# Floor-standing palletizing arm

**Who and why**
- We sell packing-line equipment from a catalogue to small mills and to feed and cement packers.
- They stack sacks by hand and need a simple floor-standing arm that their own fitter can look after.

**What it must do**
- Carry 80 kg, gripper included, at 2,210 mm from the swing axis.
- Lift through 1,600 mm, with the tool face reaching down to 650 mm above the floor.
- Swing through at least 180° and turn the load ±180°.
- Stack six sacks a minute: 90° swing, 800 mm mean lift, 2 s for gripping and releasing.
- Repeat within ±2 mm. Sag no more than 5 mm when the load is picked up at full reach.

**Where it must fit**
- At most 3,200 mm high, on a floor area of 1,000 × 1,000 mm.
- Nothing behind the arm may sweep beyond 500 mm from the axis.
- At most 1,000 kg, moved by a truck with forks of 150 × 60 mm.
- Tool face to ISO 9409-1-80-6-M8.
- 400 V three-phase, 7,250 W of installed motor power. The gripper needs air from a 6 bar supply.

**Environment and safety**
- Dusty indoor hall, 5 to 40 °C, two shifts.
- Works in a fenced cell to ISO 10218. A power failure must not drop the load.

**Business**
- 120 machines a year.
- Factory cost of €15,000 without the control cabinet. No budget for large tooling.

**Design reasoning**

**1. What the load asks for**

The payload alone tilts the column by 80 × 9.81 × 2.21 = 1.73 kNm. With about 145 kg of carriage and arm, I estimate 3.2 kNm. The payload's inertia about the column is 80 × 2.21² = 391 kg m²; with the arm I allow 640. Six sacks a minute leaves 10 s a cycle.

**2. Turn the whole column and lift the arm on it**

An articulated arm needs its shoulder and elbow motors to hold the load against gravity. Here swing, elbow and wrist all turn about vertical axes, so only the lift carries weight.

The links are 1,250 and 960 mm. Two equal links of 1,105 would bring the wrist to 200 mm ahead of the axis at 145° of fold, almost beside the column's face at 160. The uneven split keeps it 464 ahead.

**3. Put the swing drive beside the column, not under it**

The pedestal gives 360 mm between the floor and its deck. The gearbox and motor need 190 + 236 = 426 mm, so housing them there would raise the lowest tool face from 562 to about 628 mm, close to the limit of 650. They would also crowd the cables' way up the middle.

So the drive stands on a tongue of the turntable, and its pinion runs round a fixed slewing ring:
- Ratio: 30 × 86/19 = 136:1. A 9.55 Nm motor gives about 1,150 Nm continuously and 2,500 Nm at peak.
- At 2,000 Nm the arm reaches 130°/s in 640 × 2.27/2,000 = 0.73 s. Four such ramps in 10 s average 1,080 Nm (root mean square), within the rating; the two without a sack ask less.
- At peak the pinion loads the gearbox with 2,500/0.215/cos 20° = 12.4 kN, against 12.5 kN allowed. Normal cycles therefore stay at 2,000 Nm.

Tooth play of 0.1 mm becomes 0.1 × 2,210/215 = 1.0 mm at the tool. An eccentric ring round the gearbox's pilot sets that play with the teeth in mesh.

**4. Hang the arm on two chains with a weight inside the column**

A rack would put the 26.5 kg lift drive on the moving carriage. Chains keep it on top and can carry a counterweight too.

Without a weight, holding the loaded arm takes 225 × 9.81 = 2.2 kN of the drive's 2.55 kN. Balancing all 225 kg needs a stack about 700 mm long in the same bore; the column grows by 300 and the machine passes 3,200 mm. I take 400 mm, about 128 kg. The drive then holds 97 × 9.81 = 0.95 kN.

The column's length follows: 1,650 travel + 400 weight + two dampers of 52.5 = 2,155 mm.

Each 12B-1 chain breaks at 29 kN, 13 times the loaded arm's weight. A spring-loaded sleeve at each carriage anchor drops away from a sensor if its chain goes slack.

**5. Spend steel on stiffness**

- Column: 320 mm square, with a 12 mm face for the rails and 5 mm walls elsewhere. The payload tilts the carriage at the top by 0.11 mrad, or 0.25 mm at the tool.
- First link: tube 180 × 120 × 5. With the elbow at 90° the payload twists it by 80 × 9.81 × 0.96 = 753 Nm. Away from its cable openings, a closed tube carries that at about 4 MPa; an open channel would twist far more.
- Second link: tube 120 × 120 × 4.

Stretched out, the bare tubes add about 1.5 mm of sag. Tapered ribs stiffen both links towards their roots.

**6. Elbow and wrist drives on their own axes**

A belt from the carriage would take the 9 kg elbow motor off the elbow. That saves 9 × 1.25² = 14 of 640 kg m² and adds a metre of belt to stretch. The motor stays on the axis.

- Elbow: 4.77 Nm × 105 × 0.8 = 400 Nm, and 1,000 at peak. At full reach a 2,000 Nm swing asks 80 × 2.21 × 0.96 × 2,000/640 = 530 Nm of it for the payload alone. The average with the link's own mass is still to be worked out, and the swing slowed if it passes 400. The reducer's own main bearings must carry about 1.0 kNm of tilt. Their rating isn't in the order text yet; if it falls short, the joint needs a bearing of its own.
- Wrist: 2.39 Nm × 59 × 0.8 = 110 Nm. Its bearings take 780 Nm of tilt; I estimate 480 in the hardest swing, still to be tested.
- A lip seal closes the 12 mm gap between the elbow's drums against dust.

**7. Ends of travel**

Swing and elbow meet buffers 3° past their working range, and the lift 25 mm past its own. The swing brings ½ × 640 × 2.27² = 1.65 kJ, and the drive adds 2,500 × 50/170 = 0.74 kJ. Each damper takes 3.4 kJ. Four 16 mm dowels carry the blow from the stop sleeve into the turntable.

**8. Cables through the middle**

All lines enter by one connector on the pedestal's back. Those for the column and arm hang in a slack loop and rise through the slewing ring. A drag chain follows the lift, and a conduit arches over the elbow. The gripper gets a socket and a 10 mm air tube.

**9. Making 120 a year without tooling**

Castings would need patterns, so the structure is laser-cut plate and sawn tube, welded.
- Rail, ring, reducer and flange faces are cut after welding, because welding pulls them out of true.
- Covers are 2 mm sheet, flat, bent or rolled.
- Pinion, hub, tool flange and sprocket shaft are turned.
- The stop sleeve's dowel holes are reamed through sleeve and turntable together. The two stay a numbered pair.
- Bought: motors, reducers, slewing ring, rails, chains, sprockets, dampers, sensors, connector and drag chain. Three motors share the 130 frame.

**10. Order of assembly**

1. Anchor the pedestal; fit swing dampers and home sensor.
2. Screw slewing ring and stop sleeve under the turntable. Lower it off centre until the dog is under the deck, then screw the ring down through the turntable's holes.
3. Fit the swing gearbox and set the tooth play.
4. Set the column on its dowels; fit swing motor, rails, stops and counterweight.
5. Fit the carriers and the lift head. Clamp the bearing housing only once the head is screwed down, so that the worm unit alone places the shaft.
6. Hang the chains and even them at the nuts under the carriers. Close the front.
7. Add first link, elbow, second link and wrist, then cables and covers.

**11. Service**

- Either front panel comes off with the carriage standing before the other.
- Swing stops and home sensor are reached through the pedestal's hatch.
- Two hand holes in the column reach the cable ties nearest to them. The ties at 620 and 1,670 mm lie some 400 mm from an opening; if the fitter can't reach them, the wall needs two more.

**12. Check against the brief**

| Target | Verdict |
|---|---|
| 80 kg at 2,210 mm | Reach met: 1,250 + 960 mm; swing and lift drives suffice (1,080 of 1,150 Nm, 0.95 of 2.55 kN); the elbow's average torque is to be worked out, its bearings' tilt rating confirmed, and the load on ring, rails and wrist tested |
| Lift 1,600 mm, tool face to 650 | Met: 1,600 between limits, lowest 562 |
| Swing 180°, wrist ±180° | Met: 200° and ±360° |
| Six sacks a minute | Not shown yet: 1,000 mm up and down at 480 mm/s, with 200 for setting down, two swings of 1.4 s and 2 s of gripping make 9.0 s; lift ramps and settling, to be worked out, must fit into the last second, or the lift must overlap the swing |
| ±2 mm | To be tested; gearbox play and chain stretch add to the teeth |
| Sag 5 mm | To be tested; column and bare tubes give under 2 mm, bearings and chains come on top |
| Height 3,200 mm | Met: 2,903 |
| Floor 1,000 mm square | Met: 900 |
| Rear sweep 500 mm | Met: 438, at the drive cover's corner |
| 1,000 kg | Met by calculation: the pieces add up to 870 kg, and chains and cables take little of the 130 left; the first machine is weighed |
| Forks 150 × 60 | Met: openings 168 × 82 |
| Tool face | Met: six M8 on 80, recess 50 |
| 400 V, 7,250 W | Met: 3,000 + 2,000 + 1,500 + 750 |
| Air at the gripper | Line and coupling fitted; pressure to be tested |
| Dusty hall, 5 to 40 °C, two shifts | Ring, elbow and wrist are sealed; rails, chains and ring teeth only run behind covers, the front one with open slots; heat, wear and life to be tested |
| ISO 10218 cell | Not met until the carriage has its catch; the rest to be assessed with fence and cabinet |
| Power failure | Met for the arm by calculation: the lift brake holds 16 × 40/0.109 = 5.9 kN against 0.95; the gripper must keep its own grip |
| €15,000 | Not costed; bought parts and welding must be priced before release; served by plate and tube, catalogue drives, one shared motor frame and no casting patterns |

The worm unit doesn't lock itself, so one brake holds the lift, and the carriage in the model still has no safety catch, though the fitter, or whoever clears a fallen sack, goes in under it. Before release it needs a catch that closes at any height before the fence's gate unlocks and, without brake, worm or chains, holds the loaded arm when it is let go: more than 2 × 2.2 = 4.4 kN, since a sudden load counts double and any fall before it grips adds more, and tested that way. Its kind, its seat on the carriage and the line that opens it have still to be worked out.

Trade-offs I accept:
- The same few ring teeth take every start and stop, so they are ordered induction-hardened. Whether they last two shifts at 2,000/0.215 = 9.3 kN stays open: the pressure on their flanks must be worked out, and the pinion widened if it is too high.
- Large blanks have their edges broken by hand.

design.py (build123d, millimetres) builds the pieces and their assembly, and ends with product, the parts list, where each made piece names the folder of its shop programs. Its other words: bodies: what moves as one, the first standing still; joins: how the copies of a body hold; joints: a tree, each at 0 in the pose drawn; holds_by: the pair that keeps a setting, or hand, or load; stops: copies that meet at the end of a range; couples: gears, screws, belts and cables; springs: their two ends; cables: drawn only; order: each copy with the way it comes from, and how far; show: about six seconds of the product at work; stands: false if it is held, hung or bolted down; mounted: what a wall, door or bench holds; slings: cloth or cord fast to two bodies; carries: the load of its use; yearly: how many are made in a year; spec: the ratings, loads, sizes and flows of such a product; drives: what moves each axis; tools: tool points with their payload; tolerances: datums, sizes and fits that matter, by piece. Part 1 of 4:

FILE: design.py
"""Four-axis column palletizer: 80 kg at 2,210 mm, 1,600 mm of working lift. The column swings, a carriage lifts the arm, elbow and wrist turn."""
from functools import cache
from math import acos, cos, degrees, hypot, pi, radians, sin, sqrt, tan

from build123d import *


def polar(r, angle):
    return r * cos(radians(angle)), r * sin(radians(angle))


def circle(d, count, start=0):
    return [polar(d / 2, start + 360 * k / count) for k in range(count)]


def corners(x, y):
    return [(x, y), (-x, y), (-x, -y), (x, -y)]


# ---------------------------------------------------------------- sizes

# Metric screws: pitch, clearance hole, head, counterbore (diameter, depth)
PITCH = {4: 0.7, 5: 0.8, 6: 1, 8: 1.25, 10: 1.5, 12: 1.75, 16: 2}
CLEAR = {4: 4.5, 5: 5.5, 6: 6.6, 8: 9, 10: 11, 12: 13.5, 16: 17.5}
HEAD = {4: 7, 5: 8.5, 6: 10, 8: 13, 10: 16, 12: 18, 16: 24}
SINK = {6: (11, 6.5), 8: (15, 8.5), 10: (18, 10.5), 12: (20, 12.5)}
FINE_PITCH = 1  # of the M12 sensors and of the fittings
DOWEL_D, DOWEL_L = 10, 30
NUT_H, NIPPLE_THREAD = {12: 10.8, 16: 14.8}, 9
WASHER = {6: (6.4, 12, 1.6), 16: (17, 30, 3)}  # bore, outside, thickness
SETTING_HOLE = 8  # for an M6 screw with a washer: the piece is set within 1 mm before it is clamped
LEAD_IN = 0.5  # chamfer on seats and spigots
EDGE_BREAK = 0.3  # on blanks that are too large for the tumbler, cut edges are brushed off by this much by hand, before welding and coating
PLAY = 0.04  # a spigot is this much under its seat
FACING = 1  # a seat is cut this deep into a welded deck
SHEET, SHEET_R = 2, 2  # all covers and guards, and their inside bend radius

# Axes
SWING_RANGE, ELBOW_RANGE, WRIST_RANGE, STOP_PAST = 100, 145, 360, 3  # the controller's ranges; swing and elbow meet their buffers 3 degrees later
SWING_END, ELBOW_END = SWING_RANGE + STOP_PAST, ELBOW_RANGE + STOP_PAST
LIFT_RANGE, OVERRUN = (-45, 1605), 25  # buffer to buffer; the limit sensors switch one overrun earlier, 1,600 apart
LINK_1, LINK_2, ELBOW_ANGLE, PAYLOAD = 1250, 960, -72, 80

# Pedestal
FLOOR_W, FLOOR_T, FLOOR_HOLE, ANCHOR_D = 900, 20, 440, 22
ANCHORS = corners(400, 400) + circle(800, 4)  # for M20 anchors
PEDESTAL_W, PEDESTAL_CUT, PEDESTAL_T, PEDESTAL_R, PEDESTAL_Z = 480, 80, 6, 8, 385  # width, corner cut, wall, bend radius, top
DECK_T, DECK_BORE, CABLE_BORE = 25, 322, 110  # the deck's bore leaves the slewing ring's inner screws in reach from the hatch
STRAP_L, STRAP_W, STRAP_H, STRAPS = 180, 85, 88, corners(345, 108)  # it travels folded and swung by 90 degrees
HATCH_W, HATCH_H, HATCH_Z, HATCH_T, HATCH_LAP = 200, 180, 230, 5, 25  # in the back wall
HATCH_HOLES = corners(115, 105) + [(0, 105), (0, -105)]
PLUG_CUT, PLUG_HOLES, PLUG_DEPTH = (120, 82), corners(74, 35), 25  # panel face of a size 48B modular connector, for two 24B frames side by side and four M6
EARTH_BAR, EARTH_END = (25, 10, 70), 15  # hangs from the pedestal's top, behind the hatch
EARTH_AT = (0, 180, PEDESTAL_Z - DECK_T - EARTH_BAR[2] + EARTH_END)
RELIEF_L, RELIEF_W, RELIEF_H, RELIEF_T, RELIEF_DROP = 120, 25, 55, 3, 70  # the cables are tied to a strap under the connector
LOOP_R, LOOP_Z = 85, 30  # and hang from it in a slack loop

# J1: slewing ring with outside teeth, and its pinion
MODULE, RING_TEETH, PINION_TEETH, BACKLASH = 5, 86, 19, 0.05
RING_PILOT, RING_SEAT, RING_RACE, RING_BORE, RING_H, RING_STEP = 410, 3, 340, 265, 45, 6
RING_Z, RING_BALL = PEDESTAL_Z - RING_SEAT, 16
OUTER_BOLTS, INNER_BOLTS = circle(378, 12, 15), circle(300, 12, 15)
PINION_X, PINION_Z = -MODULE * (RING_TEETH + PINION_TEETH) / 2, 396
PINION_W, PINION_L, PINION_HUB, PINION_FILLET, PINION_SINK, END_WASHER = 25, 47, 64, 1, (48, 16), (45, 6)  # an M16 screw draws it against the shaft's shoulder
SPLINE_MODULE, SPLINE_TEETH, SPLINE_SHIFT, PINION_BORE = 2, 18, 0.9, 36  # DIN 5480 40 x 2 x 18, centred on its flanks
SPLINE_HUB, SPLINE_SHAFT = (39.7, 40.4, 0.04), (35.2, 39.6, -0.03)  # hub, 9H: form circle, root, allowance on the gap; shaft, 8f: root, tip, allowance on the tooth
KEY_HOLE, PLUG_HOLE, KEY_WAYS = 20, 18, OUTER_BOLTS[2::6]  # as the column swings, two holes in its foot pass over all outer screws
RING_NIPPLE = polar(150, 210)  # for the raceway; the teeth are brushed with grease with the drive cover off

# J1 stop: a sleeve under the turntable carries a dog round inside the pedestal. The loaded arm brings 1,640 J at full speed, and the drive's
# peak torque adds 740 J over the stroke; each damper takes 3,400 J. Four dowels carry the blow's 16 kNm into the turntable
SLEEVE_D, SLEEVE_T, SLEEVE_Z, SLEEVE_FLAT, SLEEVE_PILOT, SLEEVE_SEAT = 168, 25, 215, 81.5, 166, 3
SLEEVE_BOLTS, SLEEVE_THREAD = circle(142, 8, 22.5), 25
# The dowels' holes are drilled and reamed through turntable and sleeve while these are screwed together; the two stay a numbered pair
SLEEVE_DOWELS, SHEAR_PIN, SHEAR_PIN_HOLE = circle(142, 4, 45), (16, 45), 26
DOG_T, DOG_H, DOG_R = 40, 130, 222
DAMPER_D, DAMPER_L, DAMPER_R, DAMPER_STUD = 125, 110, 170, (16, 25)
SWING_STOP_T, SWING_STOP_H, SWING_STOP_IN = 40, 160, 105
HOME_R, HOME_BAR, HOME_BAR_Z = 190, (30, 10, 15), SLEEVE_Z - 40  # the home sensor looks up at the dog's flat lower edge; bar: width, thickness, end
SENSOR_D, SENSOR_L, SENSOR_GAP, SENSOR_NUT = 12, 55, 2, (17, 4)  # swing home and lift limits

# Turntable, ring guard and the cover over the J1 drive
TABLE_D, TABLE_T, TABLE_SEAT, TONGUE_W, TONGUE_X, TABLE_FLAT = 476, 25, 2, 200, -408, 230  # tongue, and a flat under the column's foot
TABLE_Z = RING_Z + RING_H - TABLE_SEAT
TABLE_TOP = TABLE_Z + TABLE_T
SWING_FRAME, SWING_FLANGE, SWING_PILOT, SWING_UNIT_H, SWING_RATIO, SWING_HOLES = 142, 16, 130, 190, 30, circle(165, 4, 45)  # 142 frame planetary unit
SWING_UNIT_HOLES = [(PINION_X + x, y) for x, y in SWING_HOLES]
# An eccentric ring round the unit's pilot is turned by a pin in its collar until the teeth have 0.1 of play; the unit's screws then clamp the collar
MESH_D, MESH_H, MESH_THROW, MESH_COLLAR, MESH_TURN = 140, 12, 0.7, (186, 8), 25
MESH_SLOT, MESH_PIN, MESH_PINS = 12, 8, circle(168, 4)
MESH_AT, SWING_UNIT_Z = (PINION_X, -MESH_THROW), TABLE_TOP + MESH_COLLAR[1]
GUARD_R, GUARD_Z, GUARD_H, GUARD_ARC = TABLE_D / 2 + 0.4, 392, 80, 276
GUARD_ANGLES = (-133, 60, 95, 133)  # screws at both ends and at the back
EDGE_Z, TONGUE_HOLES = TABLE_Z + TABLE_T / 2, (-40, 40)
BOX_W, BOX_H, BOX_NOTCH, BOX_LIP, BOX_LIP_HOLES = 310, 495, (26, 84), 30, (-90, 0, 90)  # width, notch and lip
VENT, VENTS = (110, 6), [(y, z + 16 * k) for y in (-68, 68) for z in (110, 400) for k in range(4)]  # for the motor's heat

# Column
FOOT_D, FOOT_T, FOOT_NOTCH, FOOT_WINDOW = 460, 20, 192, (104, -135, 30)  # notch for the swing drive and window for the cables
FOOT_BOLTS, FOOT_DOWELS = corners(185, 90) + corners(90, 185), [(0, 205), (0, -205)]
COLUMN_W, COLUMN_T, COLUMN_R, FACE_T = 320, 5, 6, 12
COLUMN_Z, COLUMN_TOP = TABLE_TOP + FOOT_T, 2625
HALF, COLUMN_H = COLUMN_W / 2, COLUMN_TOP - COLUMN_Z
LAND_W, LAND_T, LAND_L, LAND_Y, LAND_HOLES, LAND_DOWEL = 30, 25, 240, -15, (-115, 58, 90), -40
LAND_X = HALF - COLUMN_T - LAND_W / 2
BAR_W, BAR_T, BAR_Y, BAR_LEVELS = 40, 6, -87, (620, 1000, 1350, 1670, 2100, 2560)  # the cables are tied to their front, and the counterweight runs behind them
SHIELD_X, SHIELD_T, SHIELD_Z = 115, 3, (BAR_LEVELS[2] - BAR_W / 2, BAR_LEVELS[3] + BAR_W / 2)  # where the arm's cables pass beside it
TOP_SHIELD_H, CROSSING_Z = 100, 2520  # the lift motor's cables pass along the far wall, tied behind a shield of their own
CABLE_TIE_D, CABLE_TIES = 6, [(y, CROSSING_Z + z) for y in (-40, 60) for z in (-16, 16)]
SERVICE, SERVICE_LAP, SERVICE_Y, SERVICE_LEVELS, SERVICE_HOLES = (110, 220), 18, -65, (1150, 2300), corners(64, 119)  # hand holes in the far wall
LUG_BASE, LUG_OUT, LUG_R, LUG_HOLE, LUG_T, LUG_Y, LUG_Z = 105, 50, 26, 28, 12, -44, 1716
RISER_Y, SIDE_PORT_Z, SIDE_PORT_D = -110, 590, 44

# Size 30 profile rails with low blocks
RAIL_X, RAIL_W, RAIL_H, RAIL_SEAT, RAIL_Z, RAIL_L, RAIL_PITCH, RAIL_COUNT, RAIL_SINK = 118, 28, 26, 2, 480, 2140, 80, 27, 12
RAIL_LEVELS = [RAIL_Z + RAIL_PITCH * (k + 0.5) for k in range(RAIL_COUNT)]
BLOCK_W, BLOCK_L, BLOCK_H, BLOCK_SPAN, BLOCK_HOLES, BLOCK_NIPPLE = 60, 97, 42, 115, corners(20, 20), 35

# Carriage
CARRIAGE_Z, CARRIER_Y = 820, -HALF + RAIL_SEAT - BLOCK_H
CARRIER_X, CARRIER_L, CARRIER_T, WEB_X, WEB_W, WEB_H, SHOULDER = 46, 300, 16, 150, 22, 27, 3  # the shoulder lies against the blocks' sides
WEB_BOLTS, WEB_DOWELS = (-BLOCK_SPAN, BLOCK_SPAN), (-75, 75)
CHAIN_X, ANCHOR_X, ANCHOR_T, ANCHOR_H, ANCHOR_HOLES = 38, (22, 86), 30, 50, [(67 + x, y) for x, y in corners(10, 13)]
SPREADER_D, SPREADER_BORE, SPREADER_L, ADJUSTER_L = 25, 13, 127, 265  # a sleeve brings each chain's nuts out under the carrier, where a socket evens the chains
# Slack-chain switch: a taut chain holds the sleeve's neck up in its block, before a sensor. If the chain slackens or breaks, a spring pushes
# the neck 9 mm down and out of the sensor's sight, and the lift stops
NECK_D, NECK_SEAT, SLACK_SENSOR_L, SLACK_GAP, LEAD_HOLE = 18, (18.5, 32), 45, 1, 12  # the sensors' leads pass through the carriers' webs into the arm
SPRING_WIRE, SPRING_D, SPRING_COILS, SPRING_L, SPRING_FREE = 2, 24, 12, 60, 125  # 83 N
STOP_X, STOP_W, STOP_L, STOP_T, STOP_HOLES, STOP_DOWEL = 69, 28, 70, 35, (22, 58), 40
STOP_PAD, PAD_D, PAD_H, PAD_THREAD = 20, 34, 32, 9  # after a missed limit two dampers of 75 J take 46 J of motion and 58 J of the drive's peak pull
STOP_LEVELS = [(CARRIAGE_Z + end + s * (ANCHOR_H / 2 + PAD_H), s) for end, s in zip(LIFT_RANGE, (-1, 1))]
LIMIT_LEVELS = [CARRIAGE_Z + end + s * (ANCHOR_H / 2 - OVERRUN) for end, s in zip(LIFT_RANGE, (-1, 1))]
ROOT_W, ROOT_H, ROOT_T, ROOT_NOTCH = 334, 330, 15, (216, 55)
ROOT_Y, ROOT_LAND = CARRIER_Y - WEB_H + FACING, 135
ROOT_PORT_D, ROOT_PORTS = 6, [(s * x, y) for s in (1, -1) for x, y in ((93, -99), (108, -119))]
CHEEK_W, CHEEK_HOLES, STRIP_HOLES, STRIP_IN = 77, (-145, 0, 145), (-45, 45), 5.5

# Front cover: two middle panels and two side strips; the carriers' webs pass between them. A panel comes off with the carriage before the other
COVER_W, COVER_Z, PANEL_W, SIDE_FOOT, SIDE_SCREW_X = 330, 660, 274, 27, 154
SPINE_W, SPINE_D, SPINE_T, SPINE_Z, SPINE_HOLES = 30, 60, 2, 612, (624, 646, 1150, 1640, 2130, 2550)
COVER_Y, SIDE_L = -HALF - SPINE_D - SHEET, COLUMN_TOP - SHEET - COVER_Z
SIDE_LEVELS = [COVER_Z + SIDE_L / 2 + 370 * (k - 2.5) for k in range(6)]
PANEL_L, PANEL_HOLES = 981, [(0, 300 * (k - 1.5)) for k in range(4)]
PANEL_LEVELS = [COVER_Z + PANEL_L / 2, COVER_Z + SIDE_L - PANEL_L / 2]

# Lift head
TOP_W, TOP_FRONT, TOP_T, TOP_NOTCH = 400, -230, 20, (110, 45)  # the notch lets the chains through
TOP_Z = COLUMN_TOP + TOP_T
TOP_PORT, TOP_PORT_D = (-130, 126), 36  # beside the counterweight's way
SPARE_PORT, SPARE_PORT_D = (122, 126), 30
TOP_EYES = [(s * 180, y) for s in (1, -1) for y in (-190, 135)]
TOP_BOLTS = [(s * LAND_X, y) for s in (1, -1) for y in LAND_HOLES if s < 0 or y > 0]
WORM_X, SHAFT_Y, WORM_HALF, WORM_CENTRES, WORM_TOP, WORM_W, WORM_FACE, WORM_HUB, WORM_RATIO = 127, -79, 103, 90, 135, 126, 124, 70, 40  # size 90 worm unit
SHAFT_Z, WORM_FEET = TOP_Z + WORM_HALF, corners(50, 70)
SHAFT_D, JOURNAL_D, SHAFT_HEAD, SPACER_D = 35, 25, (48, 5), 45
CLIP_T, CLIP_GROOVE, JOURNAL_END = 1.2, (23.9, 1.3), 4  # a circlip DIN 471 holds the bearing against the journal's shoulder
KEY_W, KEY_L, KEY_OUT = 10, 80, 3.3  # DIN 6885
SPROCKET_TEETH, CHAIN_PITCH, SPROCKET_W, SPROCKET_HUB, SPROCKET_SCREW = 36, 19.05, 11, (100, 40), 20  # 12B-1, hubs inward
SPROCKET_R = CHAIN_PITCH / 2 / sin(pi / SPROCKET_TEETH)
CHAIN_LINKS, EYE_W, EYE_H, EYE_PIN, STUD_L = 123, 15.6, 30, 22, 90  # with a connecting link at each end; the anchors' eyes are as wide as an inner link
# The worm unit alone places the shaft. Its far end runs in a self-aligning bearing 22205, free to slide in a housing that finds its own place
# on the stand and is clamped there last, when the top plate is screwed down
STAND_X, STAND_T, STAND_W, STAND_R, STAND_BORE, STAND_HOLES, BEARING = -79, 16, 120, 50, 56, (-45, 45), (25, 52, 18)
HOUSING_D, HOUSING_BORE, HOUSING_HOLES, HOUSING_SINK = 90, BEARING[1] + 0.02, circle(76, 6), (15, 8)  # H7
HOOD_X, HOOD_W, HOOD_R, HOOD_H, HOOD_FOOT, HOOD_HOLES, HOOD_SLOT = -82, 140, 128, 113, 26, (-80, 0, 80), 70
HOOD_SCREW_X = HOOD_X - 15

# Counterweight: four shoes guide it on two flat rails, one welded to the cable bars and one to the back wall. The rails end short of the top plate
WEIGHT_W, WEIGHT_D, WEIGHT_T, WEIGHT_COUNT, WEIGHT_Y = 210, 200, 25, 16, SHAFT_Y + SPROCKET_R
WEIGHT_H, TIE_HOLES, TIE_D, TIE_L = WEIGHT_COUNT * WEIGHT_T, corners(46, 65), 20, 445
BLADE_X, BLADE_T, BLADE_W, BLADE_L, BLADE_ROOM = 83, 10, 30, COLUMN_H - 10, 5
SHOE_W, SHOE_BACK, SHOE_T, SHOE_SLOT, SHOE_PLAY, SHOE_HOLES = 40, 24, 16, (11, 16), 2, [(-11, -12), (11, -12)]  # slot: width, depth; play before the rail's edge
# Two dampers of 130 J on each end meet the top plate or the column's foot as the carriage meets its own. They take 45 J of motion and 110 J of the drive's peak pull
WEIGHT_PAD_X, WEIGHT_PAD_D, WEIGHT_PAD_STUD = 80, 50, (12, 20)
WEIGHT_PAD_H = (COLUMN_H - WEIGHT_H - (LIFT_RANGE[1] - LIFT_RANGE[0])) / 2
WEIGHT_Z = COLUMN_Z + WEIGHT_PAD_H + LIFT_RANGE[1]
WEIGHT_TOP = WEIGHT_Z + WEIGHT_H

# First link
ARM_Z, TUBE_1, ARM_Y = 805, (180, 120, 5, 10), ROOT_Y - ROOT_T  # tube: width, height, wall, corner
ARM_L = LINK_1 + ARM_Y
RIB_T, RIB_L, RIB_H, RIB_LEVEL, RIB_TIP, RIB_ACROSS, RIB_UP = 8, 730, 60, 290, 8, 76, 46
PORT_W, PORT_D, PORT_UNDER, PORT_HOLES = 100, 40.5, 60, corners(40, 40)  # for M40 fittings
PORT_1, PORTS_2 = ARM_L - 236, (253, 798)
DRAIN_D = 5  # under the first link's cable plate
MOTOR_PORT, MOTOR_PORT_D = ARM_L - 150, 30  # for the elbow motor's cables

# Drag chain, its duct to the first link, and its bracket and guide on the column
DRAG_X, DRAG_W, DRAG_H, DRAG_T, DRAG_R, DRAG_PITCH, DRAG_LINKS, DRAG_Y = 267, 54, 52, 1.5, 165, 51, 27, 50
DRAG_PIVOT_Z = ARM_Z - 35  # of the moving end link, which is screwed on above the duct; the links below it follow the lift to both buffers' ends
DUCT, DUCT_Y, DUCT_PLATE, DUCT_HOLES, DUCT_PORT = (60, 60, 3, 6), DRAG_Y - 2 * DRAG_R, (87, 5), [(-12, 45), (12, 45)], 50
BRACKET_Z, BRACKET_DROP, BRACKET_PLATE, BRACKET_HOLES, TONGUE_SCREWS = 1633, 63, (92, 5), [(-16, 46), (16, 46)], (-10, 10)
TONGUE_SCREW_Z = 14
GUIDE_Z, GUIDE_H, GUIDE_T, GUIDE_FOOT, GUIDE_LIP, GUIDE_HOLES = 1257, 80, 4, 40, 30, [(26, -22), (26, 22)]
GUIDE_Y = DRAG_Y + DRAG_H / 2 + 1

# Elbow
DRUM_D, DRUM_T, UPPER_Z, UPPER_H, LOWER_Z, LOWER_H = 230, 10, 742, 125, 595, 135
DRUM_DECK_T, UPPER_DECK_Z, LOWER_DECK_Z = 20, 822, 685
CYCLO_D, CYCLO_PILOT, CYCLO_FLANGE, CYCLO_OUT, CYCLO_DROP, ELBOW_RATIO = 159, 133, 18, 112, 52, 105  # size 42 cycloidal unit
CYCLO_HOLES, HUB_HOLES, HUB_D, HUB_PILOT, HUB_BORE, HUB_SPIGOTS = circle(147, 16, 11.25), circle(84, 8, 22.5), 102, 50, 30, (8, 4)
HUB_H = UPPER_DECK_Z - CYCLO_DROP - LOWER_DECK_Z - DRUM_DECK_T
ADAPTER_D, ADAPTER_T, ADAPTER_SPIGOT, ADAPTER_HOLES, SEAL = 190, 20, 9, circle(172, 4), (36, 52, 7)
ORING, ORING_GROOVE = (130, 2), (130, 2.8, 3)  # groove: root, width, distance from the spigot's end
GEAR_SCREW_Z = -36
GREASE_ANGLE, GREASE_IN, GREASE_OUT, GREASE_Z, GREASE_THREAD = 163, 80, 52, 6.5, 8  # from a nipple on the adapter into the reducer; a plug in its output lets the old grease out

# The wrist's four lines cross the elbow in a corrugated conduit NW23, which arches between the cable plates on either side of it. Its 850 mm
# clear the motor by 55 with the arm stretched, and bend no tighter than 105 with it folded; its fittings swivel
CONDUIT_D, CONDUIT_BORE, CONDUIT_L = 28.5, 23, 850
GLAND_THREAD, GLAND_HEX, GLAND_BODY, GLAND_NUT = (40, 1.5, 10), (46, 6), (38, 36), (50, 6)  # thread: size, pitch, length; the others: across, high

# Elbow stop: a dog on each side of the second link meets a buffer on a wedge under the first, between the links' ribs. The loaded link brings 390 J
# at full speed, and the drive's peak torque adds 80 J over the stroke; each buffer has 230 cm3 of polyurethane and takes 570 J
ELBOW_DOG_L, ELBOW_DOG_H, ELBOW_DOG_T, WEDGE_X, WEDGE_T = 170, 35, 6, (238, 348), 50
BUMPER_L, BUMPER_W, BUMPER_H, BUMPER_BACK, BUMPER_R, BUMPER_UP = 160, 32, 58, 10, 280, 15
BUMPER_HOLES, BUMPER_THREAD = [(-35, 0), (35, 0)], 12

# Second link and wrist
FORE_Z, TUBE_2, FIN_H, FIN_LEVEL, FIN_L, FIN_TIP, FIN_UP = 660, (120, 120, 4, 8), 42, 220, 880, 6, 28
WRIST_D, WRIST_T, WRIST_Z, WRIST_H, WRIST_DECK_Z, WRIST_DECK_T = 146, 5, 597, 128, 615, 15
# Size 25 cycloidal gearhead. Its main bearings take 780 Nm of tilt; the payload, 300 under the tool face and 100 off centre, asks 480 in the hardest swing
WRIST_FLANGE, WRIST_PILOT, WRIST_HOLES, WRIST_OUT, WRIST_DROP, WRIST_UNIT_H, WRIST_RATIO = (133, 12), 113, circle(123, 12, 15), 94, 30, 122, 59
WRIST_NECK, WRIST_MOTOR_FLANGE = 70, 12
TOOL_D, TOOL_Z, TOOL_RECESS, TOOL_HOLES, TOOL_DOWEL = 100, 582, (50, 6), circle(80, 6, 30), (8, 40, 0)  # ISO 9409-1-80-6-M8
TOOL_SEAT, TOOL_BORE, TOOL_PIN_D, TOOL_PIN, TOOL_BOLTS, TOOL_THREAD = 3, 16, 6, (20, 0), circle(68, 6)[1:], 15  # into the gearhead's output
# A diamond pin DIN 6321 C, pressed into the flange, clocks it; the seat centres it, and the screws' grip carries the torque
TOOL_PIN_H, TOOL_PIN_W, TOOL_PIN_LAND, TOOL_PIN_SHANK = 7, 5.2, 1, (4, 6)  # head: high, across its relief, land; shank: diameter, length
TOOL_H = WRIST_DECK_Z + WRIST_DECK_T - WRIST_DROP + TOOL_SEAT - TOOL_Z
POST_X, POST_Z, POST_W, POST_H, POST_T, POST_HOLES, POST_PORTS = 832, 696, 40, 130, 6, [(-11, 8), (11, 8)], (78, 110)
FITTING_L, SOCKET_D, COUPLING_D, AIR_TUBE = 11, 12, 14, 10  # gripper socket, M12 x 1, and air coupling, M14 x 1, with its tube

# Servo motors: frame, pilot, bolt circle, screw, shaft, shaft length, flange, plug length
SERVO_130, SERVO_80 = (130, 110, 145, 8, 22, 55, 14, 25), (80, 70, 90, 6, 19, 35, 10, 14)
PILOT_H, SEAT_H, PLUG_SIDE = 4, 6, 0.15
COLLAR_WALL, COLLAR_Z, COLLAR_SLIT, COLLAR_SCREW = 15, (-26, -8), 1.5, (6, -17, 6)  # clamping hubs; screw: off the shaft, level, seat
SWING_MOTOR_L, LIFT_MOTOR_L, ELBOW_MOTOR_L, ENCODER_CAP, WRIST_MOTOR_L = 236, 236, 122, (90, 56), 120
SWING_PLUG, LIFT_PLUG, ELBOW_PLUG, WRIST_PLUG = 150, 150, 104, 95  # plugs and cables


# ---------------------------------------------------------------- features that many pieces share

def slab(x0, x1, y0, y1, z0, z1, mode=Mode.ADD):
    with Locations(((x0 + x1) / 2, (y0 + y1) / 2, (z0 + z1) / 2)):
        Box(abs(x1 - x0), abs(y1 - y0), abs(z1 - z0), mode=mode)


def rounds(d, z0, z1, points=((0, 0),), mode=Mode.ADD, plane=Plane.XY):
    with Locations(*[plane.location * Pos(x, y, (z0 + z1) / 2) for x, y in points]):
        Cylinder(d / 2, abs(z1 - z0), mode=mode)


def holes(d, z0, z1, points=((0, 0),), plane=Plane.XY):
    rounds(d, z0, z1, points, Mode.SUBTRACT, plane)


def seat(d, mouth, floor, points=((0, 0),)):
    """A bore with a lead-in at its mouth."""
    holes(d, mouth, floor, points)
    with Locations(*[Pos(x, y, mouth) * Rot(180 * (floor < mouth), 0, 0) for x, y in points]):
        Cone(d / 2 + LEAD_IN, d / 2, LEAD_IN, align=(Align.CENTER, Align.CENTER, Align.MIN), mode=Mode.SUBTRACT)


def sunk(m, mouth, far, points):
    """Counterbored clearance holes for cap screws."""
    holes(CLEAR[m], mouth, far, points)
    holes(SINK[m][0], mouth, mouth + SINK[m][1] * (1 if far > mouth else -1), points)


def tap_drill_depth(m, depth):
    return round(depth + 3 * PITCH[m] + 0.3 * (m - PITCH[m]), 1)


def blind_threads(m, depth, places, drilled=None):
    """Tapped holes along -z of each place; the tap drill goes three pitches further, or as deep as drilled says."""
    r, tip = (m - PITCH[m]) / 2, drilled or tap_drill_depth(m, depth)
    tool = Solid.revolve(half_section([(0, 0), (m / 2, 0), (m / 2, -depth), (r, -depth), (r, 0.6 * r - tip), (0, -tip)]), 360, Axis.Z)
    with Locations(*places):
        add(tool, mode=Mode.SUBTRACT)


def blind_reamed(d, depth, places):
    """Reamed holes along -z of each place, with a lead-in and the drill's point."""
    tool = Solid.revolve(half_section([(0, 0), (d / 2 + LEAD_IN, 0), (d / 2, -LEAD_IN), (d / 2, -depth), (0, -depth - 0.3 * d)]), 360, Axis.Z)
    with Locations(*places):
        add(tool, mode=Mode.SUBTRACT)


def half_section(points):
    return Face(Wire.make_polygon([(r, 0, z) for r, z in points]))


def toward(point, way):
    """A place whose +z points that way."""
    return Plane(origin=point, z_dir=way).location


def folded(points, t, r, plane=Plane.XY):
    """The section of a bent sheet: one face runs through the points, the metal lies to their right."""
    way = [(Vector(b) - Vector(a)).normalized() for a, b in zip(points, points[1:])]
    right = [Vector(w.Y, -w.X) for w in way]
    other = [Vector(p) + (a + b) * (t / (1 + a.dot(b))) for p, a, b in zip(points, right[:1] + right, right + right[-1:])]
    with BuildSketch(plane) as section:
        with BuildLine():
            Polyline(*points, *other[::-1], close=True)
        make_face()
        for p, q, a, b in zip(points[1:], other[1:], way, way[1:]):
            for corner, radius in zip((p, q), (r, r + t) if a.cross(b).Z > 0 else (r + t, r)):
                fillet(section.vertices().sort_by_distance(Vector(corner))[0], radius)
    return section.sketch


def brushed(blank, t):
    """A blank cut from sheet t thick, with the edges of its outline and openings broken on both sides; small holes stay as cut."""
    with BuildPart() as piece:
        add(blank)
        normals = {}
        for face in piece.faces():
            for edge in face.edges():
                normals.setdefault(edge, []).append(face.normal_at(edge @ 0.5))
        square = [edge for edge, pair in normals.items() if abs(pair[0].dot(pair[-1])) < 0.01]
        chamfer([edge for edge in square if abs(edge.length - t) > 0.01 and not (edge.is_closed and edge.radius < 10)], EDGE_BREAK)
    return piece.part


def box_tube(size, x=0):
    """The section of a rectangular tube that runs along x."""
    w, h, wall, r = size
    with BuildSketch(Plane.YZ.offset(x)) as section:
        RectangleRounded(w, h, r)
        RectangleRounded(w - 2 * wall, h - 2 * wall, r - wall, mode=Mode.SUBTRACT)
    return section.sketch


def clipped_square(w, cut, z):
    with BuildSketch(Plane.XY.offset(z)) as section:
        Rectangle(w, w)
        chamfer(section.vertices(), cut)
    return section.sketch


def involute(base, r):
    """The angle, in radians, through which an involute has turned at radius r."""
    pressure = acos(min(base / r, 1))
    return tan(pressure) - pressure


def gear_outline(teeth, z):
    """Involute teeth of 20 degrees, one of them on +x; under the base circle a fillet leads into the root."""
    pitch = MODULE * teeth / 2
    base, root, tip = pitch * cos(radians(20)), pitch - 1.25 * MODULE, pitch + MODULE
    half = lambda r: degrees((pi * MODULE / 2 - BACKLASH) / 2 / pitch + involute(base, pitch) - involute(base, r))
    start, spread = max(base, root), degrees(0.36 * MODULE / root) * (base > root)
    radii = [start + (tip - start) * f for f in (0, 0.1, 0.3, 0.55, 0.8, 1)]
    edges = []
    for k in range(teeth):
        a, step = 360 * k / teeth, 360 / teeth
        for s in (-1, 1):
            edges.append(Edge.make_spline([Vector(*polar(r, a + s * half(r)), z) for r in radii]))
            if start > root:
                edges.append(Edge.make_three_point_arc(*[(*polar(root + (start - root) * up, a + s * (half(root) + spread * out)), z) for up, out in ((0, 1), (0.3, 0.26), (1, 0))]))
        edges.append(Edge.make_three_point_arc(*[(*polar(tip, a + s * half(tip)), z) for s in (-1, 0, 1)]))
        edges.append(Edge.make_three_point_arc(*[(*polar(root, b), z) for b in (a + half(root) + spread, a + step / 2, a + step - half(root) - spread)]))
    return Face(Wire.combine(edges)[0])


FRONT, SIDE = Plane.XZ, Plane.YZ  # x across and z up, facing -y; y across and z up, facing +x


# ---------------------------------------------------------------- pedestal

def floor_plate_blank():
    with BuildPart() as plate:
        with BuildSketch():
            RectangleRounded(FLOOR_W, FLOOR_W, 10)
        extrude(amount=FLOOR_T)
        holes(FLOOR_HOLE, 0, FLOOR_T)
        holes(ANCHOR_D, 0, FLOOR_T, ANCHORS)
    return plate.part


def make_floor_plate():
    return brushed(floor_plate_blank(), FLOOR_T)


INSIDE = PEDESTAL_W / 2 - PEDESTAL_T
INSIDE_FLAT = PEDESTAL_W / 2 - PEDESTAL_CUT - PEDESTAL_T * tan(pi / 8)
HALF_OCTAGON = [(-INSIDE, INSIDE_FLAT), (-INSIDE, -INSIDE_FLAT), (-INSIDE_FLAT, -INSIDE), (INSIDE_FLAT, -INSIDE), (INSIDE, -INSIDE_FLAT)]


def pedestal_front_blank():
    with BuildPart() as wall:
        extrude(folded(HALF_OCTAGON, PEDESTAL_T, PEDESTAL_R), PEDESTAL_Z - FLOOR_T, dir=(0, 0, 1))
    return wall.part


def make_pedestal_front():
    return brushed(pedestal_front_blank(), PEDESTAL_T)


def pedestal_back_blank():
    with BuildPart() as wall:
        add(pedestal_front_blank())
        with BuildSketch(FRONT.offset(INSIDE)):
            with Locations((0, HATCH_Z - FLOOR_T)):
                RectangleRounded(HATCH_W, HATCH_H, 10)
        extrude(amount=PEDESTAL_T, mode=Mode.SUBTRACT)
        holes(6, INSIDE, PEDESTAL_W / 2, [(x, HATCH_Z - FLOOR_T + z) for x, z in HATCH_HOLES], FRONT)
    return wall.part


def make_pedestal_back():
    return brushed(pedestal_back_blank(), PEDESTAL_T)


def pedestal_top_blank():
    with BuildPart() as plate:
        with BuildSketch() as outline:
            Polygon(*HALF_OCTAGON[:-1], *[(-x, -y) for x, y in HALF_OCTAGON[:-1]], align=None)
            fillet(outline.vertices(), PEDESTAL_R)
            Circle(DECK_BORE / 2, mode=Mode.SUBTRACT)
        extrude(amount=DECK_T)
    return plate.part


RING_SEAT_INSIDE = RING_RACE - 10


def make_pedestal_top():
    with BuildPart() as plate:
        add(pedestal_top_blank())
        floor = DECK_T - RING_SEAT
        revolve(half_section([(RING_SEAT_INSIDE / 2, floor), (RING_PILOT / 2, floor), (RING_PILOT / 2, DECK_T - LEAD_IN), (RING_PILOT / 2 + LEAD_IN, DECK_T), (RING_SEAT_INSIDE / 2, DECK_T)]), Axis.Z, mode=Mode.SUBTRACT)
        holes(12, 0, DECK_T, OUTER_BOLTS)
    return plate.part


STOP_OFF, STOP_MITRE = DOG_T / 2 + DAMPER_L + SWING_STOP_T / 2, 135 - SWING_END
STOP_OUT = ((INSIDE + INSIDE_FLAT) / sqrt(2) - STOP_OFF * sin(radians(STOP_MITRE))) / cos(radians(STOP_MITRE))


def make_swing_stop():
    """It hangs from the deck, parallel to the dog that meets it, and is mitred against the pedestal's corner wall."""
    t = SWING_STOP_T / 2
    slant = t * tan(radians(STOP_MITRE))
    with BuildPart() as block:
        with BuildSketch():
            Polygon((SWING_STOP_IN, -t), (STOP_OUT + slant, -t), (STOP_OUT - slant, t), (SWING_STOP_IN, t), align=None)
        extrude(amount=SWING_STOP_H / 2, both=True)
        holes(DAMPER_STUD[0], -t, t, [(DAMPER_R, 0)], FRONT)
    return block.part


def make_sensor_bar():
    w, t, end = HOME_BAR
    with BuildPart() as bar:
        slab(-w / 2, w / 2, HOME_R - INSIDE, end, 0, t)
        holes(SENSOR_D, 0, t)
    return bar.part


def make_earth_bar():
    w, t, length = EARTH_BAR
    with BuildPart() as bar:
        slab(-w / 2, w / 2, -t, 0, -EARTH_END, length - EARTH_END)
        holes(6, 0, t, plane=FRONT)
    return bar.part


def strap(length, width, height, t, r):
    x, z = length / 2 - t, height - t
    with BuildPart() as bow:
        extrude(folded([(x, 0), (x, z), (-x, z), (-x, 0)], t, r, FRONT), width / 2, both=True)
    return bow.part


def make_fork_strap():
    return strap(STRAP_L, STRAP_W, STRAP_H, PEDESTAL_T, PEDESTAL_R)


def make_cable_strap():
    return strap(RELIEF_L, RELIEF_W, RELIEF_H, RELIEF_T, RELIEF_T)


def make_connector_plate():
    with BuildPart() as plate:
        with BuildSketch():
            RectangleRounded(HATCH_W + 2 * HATCH_LAP + 10, HATCH_H + 2 * HATCH_LAP + 10, 8)
            RectangleRounded(*PLUG_CUT, 3, mode=Mode.SUBTRACT)
        extrude(amount=HATCH_T)
        holes(CLEAR[6], 0, HATCH_T, HATCH_HOLES)
        holes(6, 0, HATCH_T, PLUG_HOLES)
    return plate.part


def make_base_connector():
    w, h = PLUG_CUT
    with BuildPart() as housing:
        slab(-82.5, 82.5, -45, 45, 0, 5)
        slab(-66, 66, -45, 45, 5, 36)
        slab(-w / 2, w / 2, -h / 2, h / 2, 12, 36, Mode.SUBTRACT)
        slab(2 - w / 2, w / 2 - 2, 2 - h / 2, h / 2 - 2, -PLUG_DEPTH, 0)
        for x in (-45, -15, 15, 45):  # power, signal and air modules
            for s in (1, -1):
                slab(x - 13, x + 13, s * 2, s * 36, 12, 28)
        holes(CLEAR[6], 0, 5, PLUG_HOLES)
    return housing.part


# ---------------------------------------------------------------- J1: slewing ring, turntable and drive

def make_ring_gear():
    top = RING_H - RING_STEP
    with BuildPart() as ring:
        rounds(RING_PILOT - 0.1, 0, top)
        extrude(gear_outline(RING_TEETH, RING_STEP + 1), top - RING_STEP - 1, dir=(0, 0, 1))
        holes(RING_RACE + 0.2, 0, top)
        with Locations((0, 0, RING_H / 2)):
            Torus(RING_RACE / 2, RING_BALL / 2 + 0.1, mode=Mode.SUBTRACT)
        sunk(12, top, 0, OUTER_BOLTS)
    return ring.part


def make_ring_race():
    with BuildPart() as ring:
        rounds(RING_RACE - 0.1, RING_STEP, RING_H)
        with Locations((0, 0, RING_H / 2)):  # the row of balls
            Torus(RING_RACE / 2, RING_BALL / 2)
        holes(RING_BORE, 0, RING_H)
        sunk(12, RING_STEP, RING_H, INNER_BOLTS)
        holes(6, RING_STEP, RING_STEP + NIPPLE_THREAD, [RING_NIPPLE])
    return ring.part


def turntable_blank():
    with BuildPart() as plate:
        with BuildSketch() as outline:
            Circle(TABLE_D / 2)
            with Locations((TONGUE_X / 2, 0)):
                Rectangle(-TONGUE_X, TONGUE_W)
            fillet(outline.vertices().filter_by(lambda v: abs(abs(v.Y) - TONGUE_W / 2) < 0.01), 15)
            Circle(CABLE_BORE / 2, mode=Mode.SUBTRACT)
            with Locations((TABLE_FLAT, 0)):
                Rectangle(TABLE_D, TABLE_D, align=(Align.MIN, Align.CENTER), mode=Mode.SUBTRACT)
        extrude(amount=TABLE_T)
        holes(MESH_D - 6, 0, TABLE_T, [MESH_AT])
        holes(KEY_HOLE, 0, TABLE_T, OUTER_BOLTS)
    return plate.part


TABLE_SEAT_INSIDE, EDGE_THREAD = RING_BORE - 5, 10
TABLE_RIM_HOLES = [((*polar(TABLE_D / 2, a), TABLE_T / 2), (*polar(1, a), 0)) for a in GUARD_ANGLES]
TABLE_END_HOLES = [((TONGUE_X, y, TABLE_T / 2), (-1, 0, 0)) for y in TONGUE_HOLES]


def make_turntable():
    with BuildPart() as plate:
        add(turntable_blank())
        revolve(half_section([(TABLE_SEAT_INSIDE / 2, 0), (RING_RACE / 2 + LEAD_IN, 0), (RING_RACE / 2, LEAD_IN), (RING_RACE / 2, TABLE_SEAT), (TABLE_SEAT_INSIDE / 2, TABLE_SEAT)]), Axis.Z, mode=Mode.SUBTRACT)
        seat(SLEEVE_PILOT, 0, SLEEVE_SEAT)
        seat(MESH_D, TABLE_T, 0, [MESH_AT])
        sunk(12, TABLE_T, 0, SLEEVE_BOLTS)
        holes(10, 0, TABLE_T, SWING_UNIT_HOLES)
        holes(12, 0, TABLE_T, FOOT_BOLTS + INNER_BOLTS)
        seat(DOWEL_D, TABLE_T, 0, FOOT_DOWELS)
        seat(SHEAR_PIN[0], TABLE_T, 0, SLEEVE_DOWELS)
        blind_threads(5, EDGE_THREAD, [toward(*h) for h in TABLE_RIM_HOLES + TABLE_END_HOLES])
    return plate.part


SLEEVE_L, SLEEVE_R = TABLE_Z + SLEEVE_SEAT - SLEEVE_Z, (SLEEVE_PILOT - 3 * PLAY) / 2
SLEEVE_PROFILE = [(SLEEVE_R - LEAD_IN, SLEEVE_L), (SLEEVE_R, SLEEVE_L - LEAD_IN), (SLEEVE_R, SLEEVE_L - SLEEVE_SEAT - 1), (SLEEVE_D / 2, SLEEVE_L - SLEEVE_SEAT - 1)]


def make_stop_sleeve():
    """The cables rise through it; the dog is welded to its flat, on +x."""
    bore = SLEEVE_D / 2 - SLEEVE_T
    with BuildPart() as sleeve:
        revolve(half_section([(bore, 0), (bore, SLEEVE_L), *SLEEVE_PROFILE, (SLEEVE_D / 2, 0)]), Axis.Z)
        slab(SLEEVE_FLAT, SLEEVE_D, -SLEEVE_D, SLEEVE_D, 0, SLEEVE_L, Mode.SUBTRACT)
        blind_threads(12, SLEEVE_THREAD, [Pos(x, y, SLEEVE_L) for x, y in SLEEVE_BOLTS])
        blind_reamed(SHEAR_PIN[0], SHEAR_PIN_HOLE, [Pos(x, y, SLEEVE_L) for x, y in SLEEVE_DOWELS])
    return sleeve.part


def make_sleeve_dowel():
    with BuildPart() as pin:
        rounds(SHEAR_PIN[0] + 0.02, -SHEAR_PIN[1], 0)
        chamfer(pin.edges().filter_by(GeomType.CIRCLE), 1)
    return pin.part


def make_stop_dog():
    with BuildPart() as dog:
        slab(SLEEVE_FLAT, DOG_R, -DOG_T / 2, DOG_T / 2, 0, DOG_H)
    return dog.part


MESH_R, MESH_L, MESH_SLOT_R = (MESH_D - 3 * PLAY) / 2, MESH_H + MESH_COLLAR[1], hypot(*SWING_HOLES[0])
MESH_PROFILE = [(MESH_R - LEAD_IN, 0), (MESH_R, LEAD_IN), (MESH_R, MESH_H), (MESH_COLLAR[0] / 2, MESH_H), (MESH_COLLAR[0] / 2, MESH_L)]
MESH_SLOTS = [[polar(MESH_SLOT_R, a + s * MESH_TURN) for s in (-1, 0, 1)] for a in range(45, 360, 90)]


def make_mesh_ring():
    with BuildPart() as ring:
        revolve(half_section([(0, 0), *MESH_PROFILE, (0, MESH_L)]), Axis.Z)
        seat(SWING_PILOT, MESH_L, 0, [(0, MESH_THROW)])
        with BuildSketch(Plane.XY.offset(MESH_H)):
            for arc in MESH_SLOTS:
                SlotArc(Edge.make_three_point_arc(*arc), MESH_SLOT)
        extrude(amount=MESH_COLLAR[1], mode=Mode.SUBTRACT)
        holes(MESH_PIN, MESH_H, MESH_L, MESH_PINS)
    return ring.part


def spline_outline(foot, end, crest, allowance, z=0):
    """The shaft's teeth, or the hub's gaps: involutes of 30 degrees from the diameter foot to end, closed by an arc through crest."""
    pitch, step = SPLINE_MODULE * SPLINE_TEETH / 2, 360 / SPLINE_TEETH
    base, thick = pitch * cos(radians(30)), pi * SPLINE_MODULE / 2 + 2 * SPLINE_SHIFT * tan(radians(30)) + allowance
    half = lambda r: degrees(thick / 2 / pitch + involute(base, pitch) - involute(base, r))
    radii = [(foot + (end - foot) * k / 4) / 2 for k in range(5)]
    edges = []
    for a in (step * k for k in range(SPLINE_TEETH)):
        edges += [Edge.make_spline([Vector(*polar(r, a + s * half(r)), z) for r in radii]) for s in (-1, 1)]
        edges.append(Edge.make_three_point_arc(*[(*polar(d / 2, a + s * half(end / 2)), z) for d, s in ((end, -1), (crest, 0), (end, 1))]))
        edges.append(Edge.make_three_point_arc(*[(*polar(foot / 2, b), z) for b in (a + half(foot / 2), a + step / 2, a + step - half(foot / 2))]))
    return Face(Wire.combine(edges)[0])


def hub_spline():
    return spline_outline(SPLINE_SHAFT[0], *SPLINE_HUB)


def make_pinion():
    hub = PINION_HUB / 2
    with BuildPart() as pinion:
        extrude(gear_outline(PINION_TEETH, 0), PINION_W, dir=(0, 0, 1))
        revolve(half_section([(0, PINION_W), (hub, PINION_W), (hub, PINION_L - 1), (hub - 1, PINION_L), (0, PINION_L)]), Axis.Z)
        seat(PINION_BORE, PINION_L, 0)
        holes(PINION_SINK[0], 0, PINION_SINK[1])
        for r, z in ((hub, PINION_W), (PINION_SINK[0] / 2, PINION_SINK[1])):  # no sharp corner for the quench to crack
            fillet(pinion.edges().filter_by(GeomType.CIRCLE).filter_by(lambda e: abs(e.radius - r) < 0.01 and abs(e.arc_center.Z - z) < 0.01), PINION_FILLET)
        extrude(hub_spline(), PINION_L, dir=(0, 0, 1), mode=Mode.SUBTRACT)
    return pinion.part


def make_pinion_washer():
    with BuildPart() as washer:
        rounds(END_WASHER[0], 0, END_WASHER[1])
        holes(17, 0, END_WASHER[1])
    return washer.part


def ring_guard_blank():
    with BuildPart() as guard:
        with BuildSketch(Plane.XZ.rotated((0, 0, -GUARD_ARC / 2))):
            with Locations((GUARD_R, 0)):
                Rectangle(SHEET, GUARD_H, align=(Align.MIN, Align.MIN))
        revolve(axis=Axis.Z, revolution_arc=GUARD_ARC)
        for a in GUARD_ANGLES:
            holes(CLEAR[5], GUARD_R - 1, GUARD_R + 2 * SHEET, [(0, EDGE_Z - GUARD_Z)], SIDE.rotated((0, 0, a)))
    return guard.part


def make_ring_guard():
    return brushed(ring_guard_blank(), SHEET)


BOX_D, BOX_IN = -HALF - TONGUE_X, BOX_W / 2 - SHEET

def drive_cover_blank():
    with BuildPart() as cover:
        extrude(folded([(BOX_D, BOX_IN), (0, BOX_IN), (0, -BOX_IN), (BOX_D, -BOX_IN)], SHEET, SHEET_R), BOX_H, dir=(0, 0, 1))
        slab(BOX_D - BOX_NOTCH[0], BOX_D, -BOX_W, BOX_W, 0, BOX_NOTCH[1], Mode.SUBTRACT)
        holes(CLEAR[5], -SHEET, 0, [(y, EDGE_Z - GUARD_Z) for y in TONGUE_HOLES], SIDE)
        with BuildSketch(SIDE):
            with Locations(*VENTS):
                SlotOverall(*VENT)
        extrude(amount=-SHEET, mode=Mode.SUBTRACT)
    return cover.part


def make_drive_cover():
    return brushed(drive_cover_blank(), SHEET)


def drive_cover_lid_blank():
    with BuildPart() as lid:
        extrude(folded([(-SHEET, SHEET), (BOX_D - SHEET, SHEET), (BOX_D - SHEET, BOX_LIP)], SHEET, SHEET_R, FRONT), BOX_W / 2, both=True)
        holes(CLEAR[5], BOX_D - SHEET, BOX_D, [(y, BOX_LIP - 11) for y in BOX_LIP_HOLES], SIDE)
    return lid.part


def make_drive_cover_lid():
    return brushed(drive_cover_lid_blank(), SHEET)


def make_drive_cover_floor():
    with BuildPart() as floor:
        with BuildSketch() as outline:
            Rectangle(BOX_D - BOX_NOTCH[0] - 8, 2 * BOX_IN, align=(Align.MIN, Align.CENTER))
            fillet(outline.vertices().group_by(Axis.X)[0], SHEET_R)
            with Locations((-TONGUE_X, 0)):
                Circle(TABLE_D / 2 - 10, mode=Mode.SUBTRACT)
        extrude(amount=SHEET)
    return floor.part


def motor_face(servo, z, depth, start=45):
    """The seat and the tapped holes for a motor, in a face at z that looks up."""
    holes(servo[1], z - SEAT_H, z)
    holes(servo[3], z - depth, z, circle(servo[2], 4, start))


SWING_MOTOR_SEAT, WRIST_MOTOR_SEAT = Pos(0, 0, SWING_UNIT_H) * Rot(0, 0, -135), Pos(0, 0, WRIST_UNIT_H) * Rot(0, 0, 180)


def make_swing_gearbox():
    """The motor's seat is turned by 45 degrees, so that a straight driver passes it on the way to the flange's screws."""
    with BuildPart() as case:
        extrude(clipped_square(SWING_FRAME, 9, 0), SWING_FLANGE)
        rounds(SWING_PILOT - PLAY, -12, 0)
        rounds(SWING_FRAME - 6, SWING_FLANGE, SWING_UNIT_H - 40)
        extrude(Rot(0, 0, 45) * clipped_square(SERVO_130[0], 8, SWING_UNIT_H - 40), 40)
        motor_face(SERVO_130, SWING_UNIT_H, 22, 0)
        holes(CLEAR[10], 0, SWING_FLANGE, SWING_HOLES)
        holes(50.1, -12, 20)
        holes(111, 20, 100)
        holes(45, 100, SWING_UNIT_H)
        collar_room(SERVO_130, -1, SWING_MOTOR_SEAT)
    return case.part


SPLINE_END, SPLINE_SHOULDER, END_THREAD = PINION_Z + PINION_SINK[1] + 1 - SWING_UNIT_Z, PINION_Z + PINION_L - SWING_UNIT_Z, 37


def make_swing_gearbox_output():
    root, tip, allowance = SPLINE_SHAFT
    with BuildPart() as shaft:
        rounds(root - 0.2, SPLINE_END, SPLINE_END + 2)
        chamfer(shaft.edges().sort_by(Axis.Z)[0], 1)
        extrude(spline_outline(root, tip, tip, allowance, SPLINE_END + 2), SPLINE_SHOULDER - SPLINE_END - 2, dir=(0, 0, 1))
        rounds(50, SPLINE_SHOULDER, 21)
        rounds(110, 21, 99)
        holes(21, 70, 99)
        holes(16, SPLINE_END, SPLINE_END + END_THREAD)
    return shaft.part


def reducer_input(servo, top, hub, hub_end, gear, gear_end):
    """A reducer's input member, keyed on the motor's shaft. The motor's face is at z = 0."""
    with BuildPart() as member:
        rounds(hub, hub_end, top)
        rounds(gear, gear_end, hub_end)
        seat(servo[4], top, -servo[5] - 1)
        slab(0, servo[4] / 2 + 2.8, -3, 3, -servo[5] - 1, top, Mode.SUBTRACT)
    return member.part


def collar_screw(servo, side):
    """Where the head of a clamping hub's screw bears, in the motor's frame."""
    off, level, bearing = COLLAR_SCREW
    return toward((-servo[4] / 2 - off, side * bearing, level), (0, side, 0))


def clamping_input(servo, side, *sizes):
    """An input member with a slit collar, which one screw draws shut on the motor's shaft."""
    r, screw = servo[4] / 2, Plane(collar_screw(servo, side))
    with BuildPart() as member:
        add(reducer_input(servo, COLLAR_Z[1], *sizes))
        revolve(half_section([(r + 4, COLLAR_Z[0]), (r + COLLAR_WALL, COLLAR_Z[0]), (r + COLLAR_WALL, COLLAR_Z[1]), (r + 4, COLLAR_Z[1])]), Axis.Z)
        slab(-r - COLLAR_WALL, 0, -COLLAR_SLIT / 2, COLLAR_SLIT / 2, COLLAR_Z[0] - 8, 0, Mode.SUBTRACT)
        holes(SINK[6][0], 0, 30, plane=screw)
        holes(CLEAR[6], -COLLAR_SCREW[2], 0, plane=screw)
        holes(6, -30, 0, plane=screw)
    return member.part


def collar_room(servo, side, motor):
    """A gearbox's room for the clamping hub, and the hole for its key."""
    holes(servo[4] + 2 * COLLAR_WALL + 3, COLLAR_Z[0] - 2, 0, plane=Plane(motor))
    holes(12, 0, servo[0], plane=Plane(motor * collar_screw(servo, side)))


def make_swing_gearbox_input():
    return clamping_input(SERVO_130, -1, 44, -88, 20, -118)


# ---------------------------------------------------------------- servo motors

def servo_case(servo, length, plug_z, style):
    """A flanged servo motor with its brake and absolute encoder: face at z = 0, body along +z, power and encoder plugs on +x."""
    frame, pilot, bolt_circle, screw, shaft, _, flange, plug = servo
    half, relief = frame / 2, bolt_circle / sqrt(8) - HEAD[screw] / 2 - 2
    with BuildPart() as case:
        extrude(clipped_square(frame, frame / 20, 0), flange)
        rounds(pilot - PLAY, -PILOT_H, 0)
        if style == "ribbed":  # eight-sided, with a grooved rib along every other side and a smaller end cap
            extrude(clipped_square(frame - 6, 35, flange), length - flange - 46)
            slab(-half, half, -20, 20, flange, length - 46)
            slab(-20, 20, -half, half, flange, length - 46)
            with BuildSketch(Plane.XY.offset(flange + 24)):
                with PolarLocations(half, 4):
                    Rectangle(6, 12)
            extrude(amount=length, mode=Mode.SUBTRACT)
            extrude(clipped_square(frame - 12, 34, length - 46), 46)
            chamfer(case.edges().group_by(Axis.Z)[-1], 5)
        else:  # square, with a flute behind each screw
            with BuildSketch(Plane.XY.offset(flange)) as body:
                Rectangle(frame, frame)
                with Locations(*corners(relief + 20, relief + 20)):
                    RectangleRounded(40, 40, frame / 16, mode=Mode.SUBTRACT)
                fillet(body.vertices().filter_by(lambda v: max(abs(v.X), abs(v.Y)) > half - 0.01), frame / 26)
            extrude(amount=length - flange)
            chamfer(case.edges().group_by(Axis.Z)[-1], frame / 50)
        if style == "fluted":  # the seam of its encoder cover
            with BuildSketch(Plane.XY.offset(length - 12)):
                Rectangle(frame + 2, frame + 2)
                Rectangle(frame - 1, frame - 1, mode=Mode.SUBTRACT)
            extrude(amount=1, mode=Mode.SUBTRACT)
        if style == "capped":
            rounds(ENCODER_CAP[0], length, length + ENCODER_CAP[1])
            fillet(case.edges().sort_by(Axis.Z)[-1], 6)
        rounds(frame / 5, half - 16, half + plug, [(s * PLUG_SIDE * frame, plug_z) for s in (1, -1)], plane=SIDE)
        holes(CLEAR[screw], 0, flange, circle(bolt_circle, 4, 45))
        holes(shaft + 3.1, -PILOT_H, length - 14)
        holes(frame / 2 + 1, 24, length - 34)
    return case.part


def servo_rotor(servo, length):
    frame, _, _, _, shaft, shaft_l, _, _ = servo
    with BuildPart() as rotor:
        rounds(shaft - 0.02, -shaft_l, -PILOT_H)
        chamfer(rotor.edges().sort_by(Axis.Z)[0], 1)
        rounds(shaft + 3, -PILOT_H, length - 15)
        rounds(frame / 2, 25, length - 35)
        slab(0, shaft / 2 + 2.5, -2.99, 2.99, 3 - shaft_l, -12)
    return rotor.part


def make_swing_motor():
    return servo_case(SERVO_130, SWING_MOTOR_L, SWING_PLUG, "ribbed")


def make_swing_rotor():
    return servo_rotor(SERVO_130, SWING_MOTOR_L)


def make_lift_motor():
    return servo_case(SERVO_130, LIFT_MOTOR_L, LIFT_PLUG, "ribbed")


def make_lift_rotor():
    return servo_rotor(SERVO_130, LIFT_MOTOR_L)


def make_elbow_motor():
    return servo_case(SERVO_130, ELBOW_MOTOR_L, ELBOW_PLUG, "capped")


def make_elbow_rotor():
    return servo_rotor(SERVO_130, ELBOW_MOTOR_L)


def make_wrist_motor():
    return servo_case(SERVO_80, WRIST_MOTOR_L, WRIST_PLUG, "fluted")


def make_wrist_rotor():
    return servo_rotor(SERVO_80, WRIST_MOTOR_L)


# ---------------------------------------------------------------- column

def column_foot_blank(stock=0):
    with BuildPart() as plate:
        with BuildSketch(Plane.XY.offset(-stock)):
            Circle(FOOT_D / 2)
            with Locations((PINION_X, 0)):
                Circle(FOOT_NOTCH / 2, mode=Mode.SUBTRACT)
            with Locations((0, (FOOT_WINDOW[1] + FOOT_WINDOW[2]) / 2)):
                RectangleRounded(FOOT_WINDOW[0], FOOT_WINDOW[2] - FOOT_WINDOW[1], 15, mode=Mode.SUBTRACT)
        extrude(amount=FOOT_T + stock)
    return plate.part


def make_column_foot():
    with BuildPart() as plate:
        add(brushed(column_foot_blank(), FOOT_T))
        sunk(12, FOOT_T, 0, FOOT_BOLTS)
        holes(DOWEL_D, 0, FOOT_T, FOOT_DOWELS)
        holes(PLUG_HOLE, 0, FOOT_T, KEY_WAYS)
    return plate.part


SHELL_RIGHT_HOLES = [(DRAG_Y + y, BRACKET_Z + z - COLUMN_Z) for y, z in BRACKET_HOLES] + [(GUIDE_Y + y, GUIDE_Z + z - COLUMN_Z) for y, z in GUIDE_HOLES]
SHELL_LEFT_HOLES = [(y, GUARD_Z + BOX_H + BOX_LIP - 11 - COLUMN_Z) for y in BOX_LIP_HOLES]
SHELL_SERVICE_HOLES = [(SERVICE_Y + y, level + z - COLUMN_Z) for level in SERVICE_LEVELS for y, z in SERVICE_HOLES]
SHELL_IN = HALF - COLUMN_T
SHELL_STUD_LEVELS = [z + way * STOP_HOLES[0] - COLUMN_Z for z, way in STOP_LEVELS]  # behind the stop blocks, for the studs that hold the column while its rail seats are milled


def column_half(side):
    """One side wall and half of the back; the seam between the halves is welded and ground flush."""
    with BuildPart() as half:
        extrude(folded([(side * SHELL_IN, FACE_T - HALF), (side * SHELL_IN, SHELL_IN), (0, SHELL_IN)][::side], COLUMN_T, COLUMN_R), COLUMN_H, dir=(0, 0, 1))
        holes(CLEAR[8], -HALF, -SHELL_IN, [(side * STOP_X, z) for z in SHELL_STUD_LEVELS], FRONT)
    return half.part


def make_column_right():
    with BuildPart() as half:
        add(column_half(1))
        with BuildSketch(SIDE.offset(SHELL_IN)):
            with Locations((DRAG_Y, BRACKET_Z - COLUMN_Z - 4)):
                RectangleRounded(48, 56, 6)
        extrude(amount=COLUMN_T, mode=Mode.SUBTRACT)
        holes(5, SHELL_IN, HALF, SHELL_RIGHT_HOLES, SIDE)
    return half.part


def make_column_left():
    with BuildPart() as half:
        add(column_half(-1))
        holes(SIDE_PORT_D, -HALF, -SHELL_IN, [(RISER_Y, SIDE_PORT_Z - COLUMN_Z)], SIDE)
        holes(5, -HALF, -SHELL_IN, SHELL_LEFT_HOLES + SHELL_SERVICE_HOLES, SIDE)
        with BuildSketch(SIDE.offset(-HALF)):
            with Locations(*[(SERVICE_Y, z - COLUMN_Z) for z in SERVICE_LEVELS]):
                RectangleRounded(*SERVICE, 15)
        extrude(amount=COLUMN_T, mode=Mode.SUBTRACT)
    return half.part


FACE_RAIL_HOLES = [(s * RAIL_X, z - COLUMN_Z) for s in (1, -1) for z in RAIL_LEVELS]
FACE_COVER_HOLES = [(s * SIDE_SCREW_X, z - COLUMN_Z) for s in (1, -1) for z in SIDE_LEVELS]
FACE_STOP_HOLES = [(s * STOP_X, z + way * h - COLUMN_Z) for z, way in STOP_LEVELS for s in (1, -1) for h in STOP_HOLES]
FACE_STOP_DOWELS = [(s * STOP_X, z + way * STOP_DOWEL - COLUMN_Z) for z, way in STOP_LEVELS for s in (1, -1)]
FACE_SPINE_HOLES = [(0, z - COLUMN_Z) for z in SPINE_HOLES]
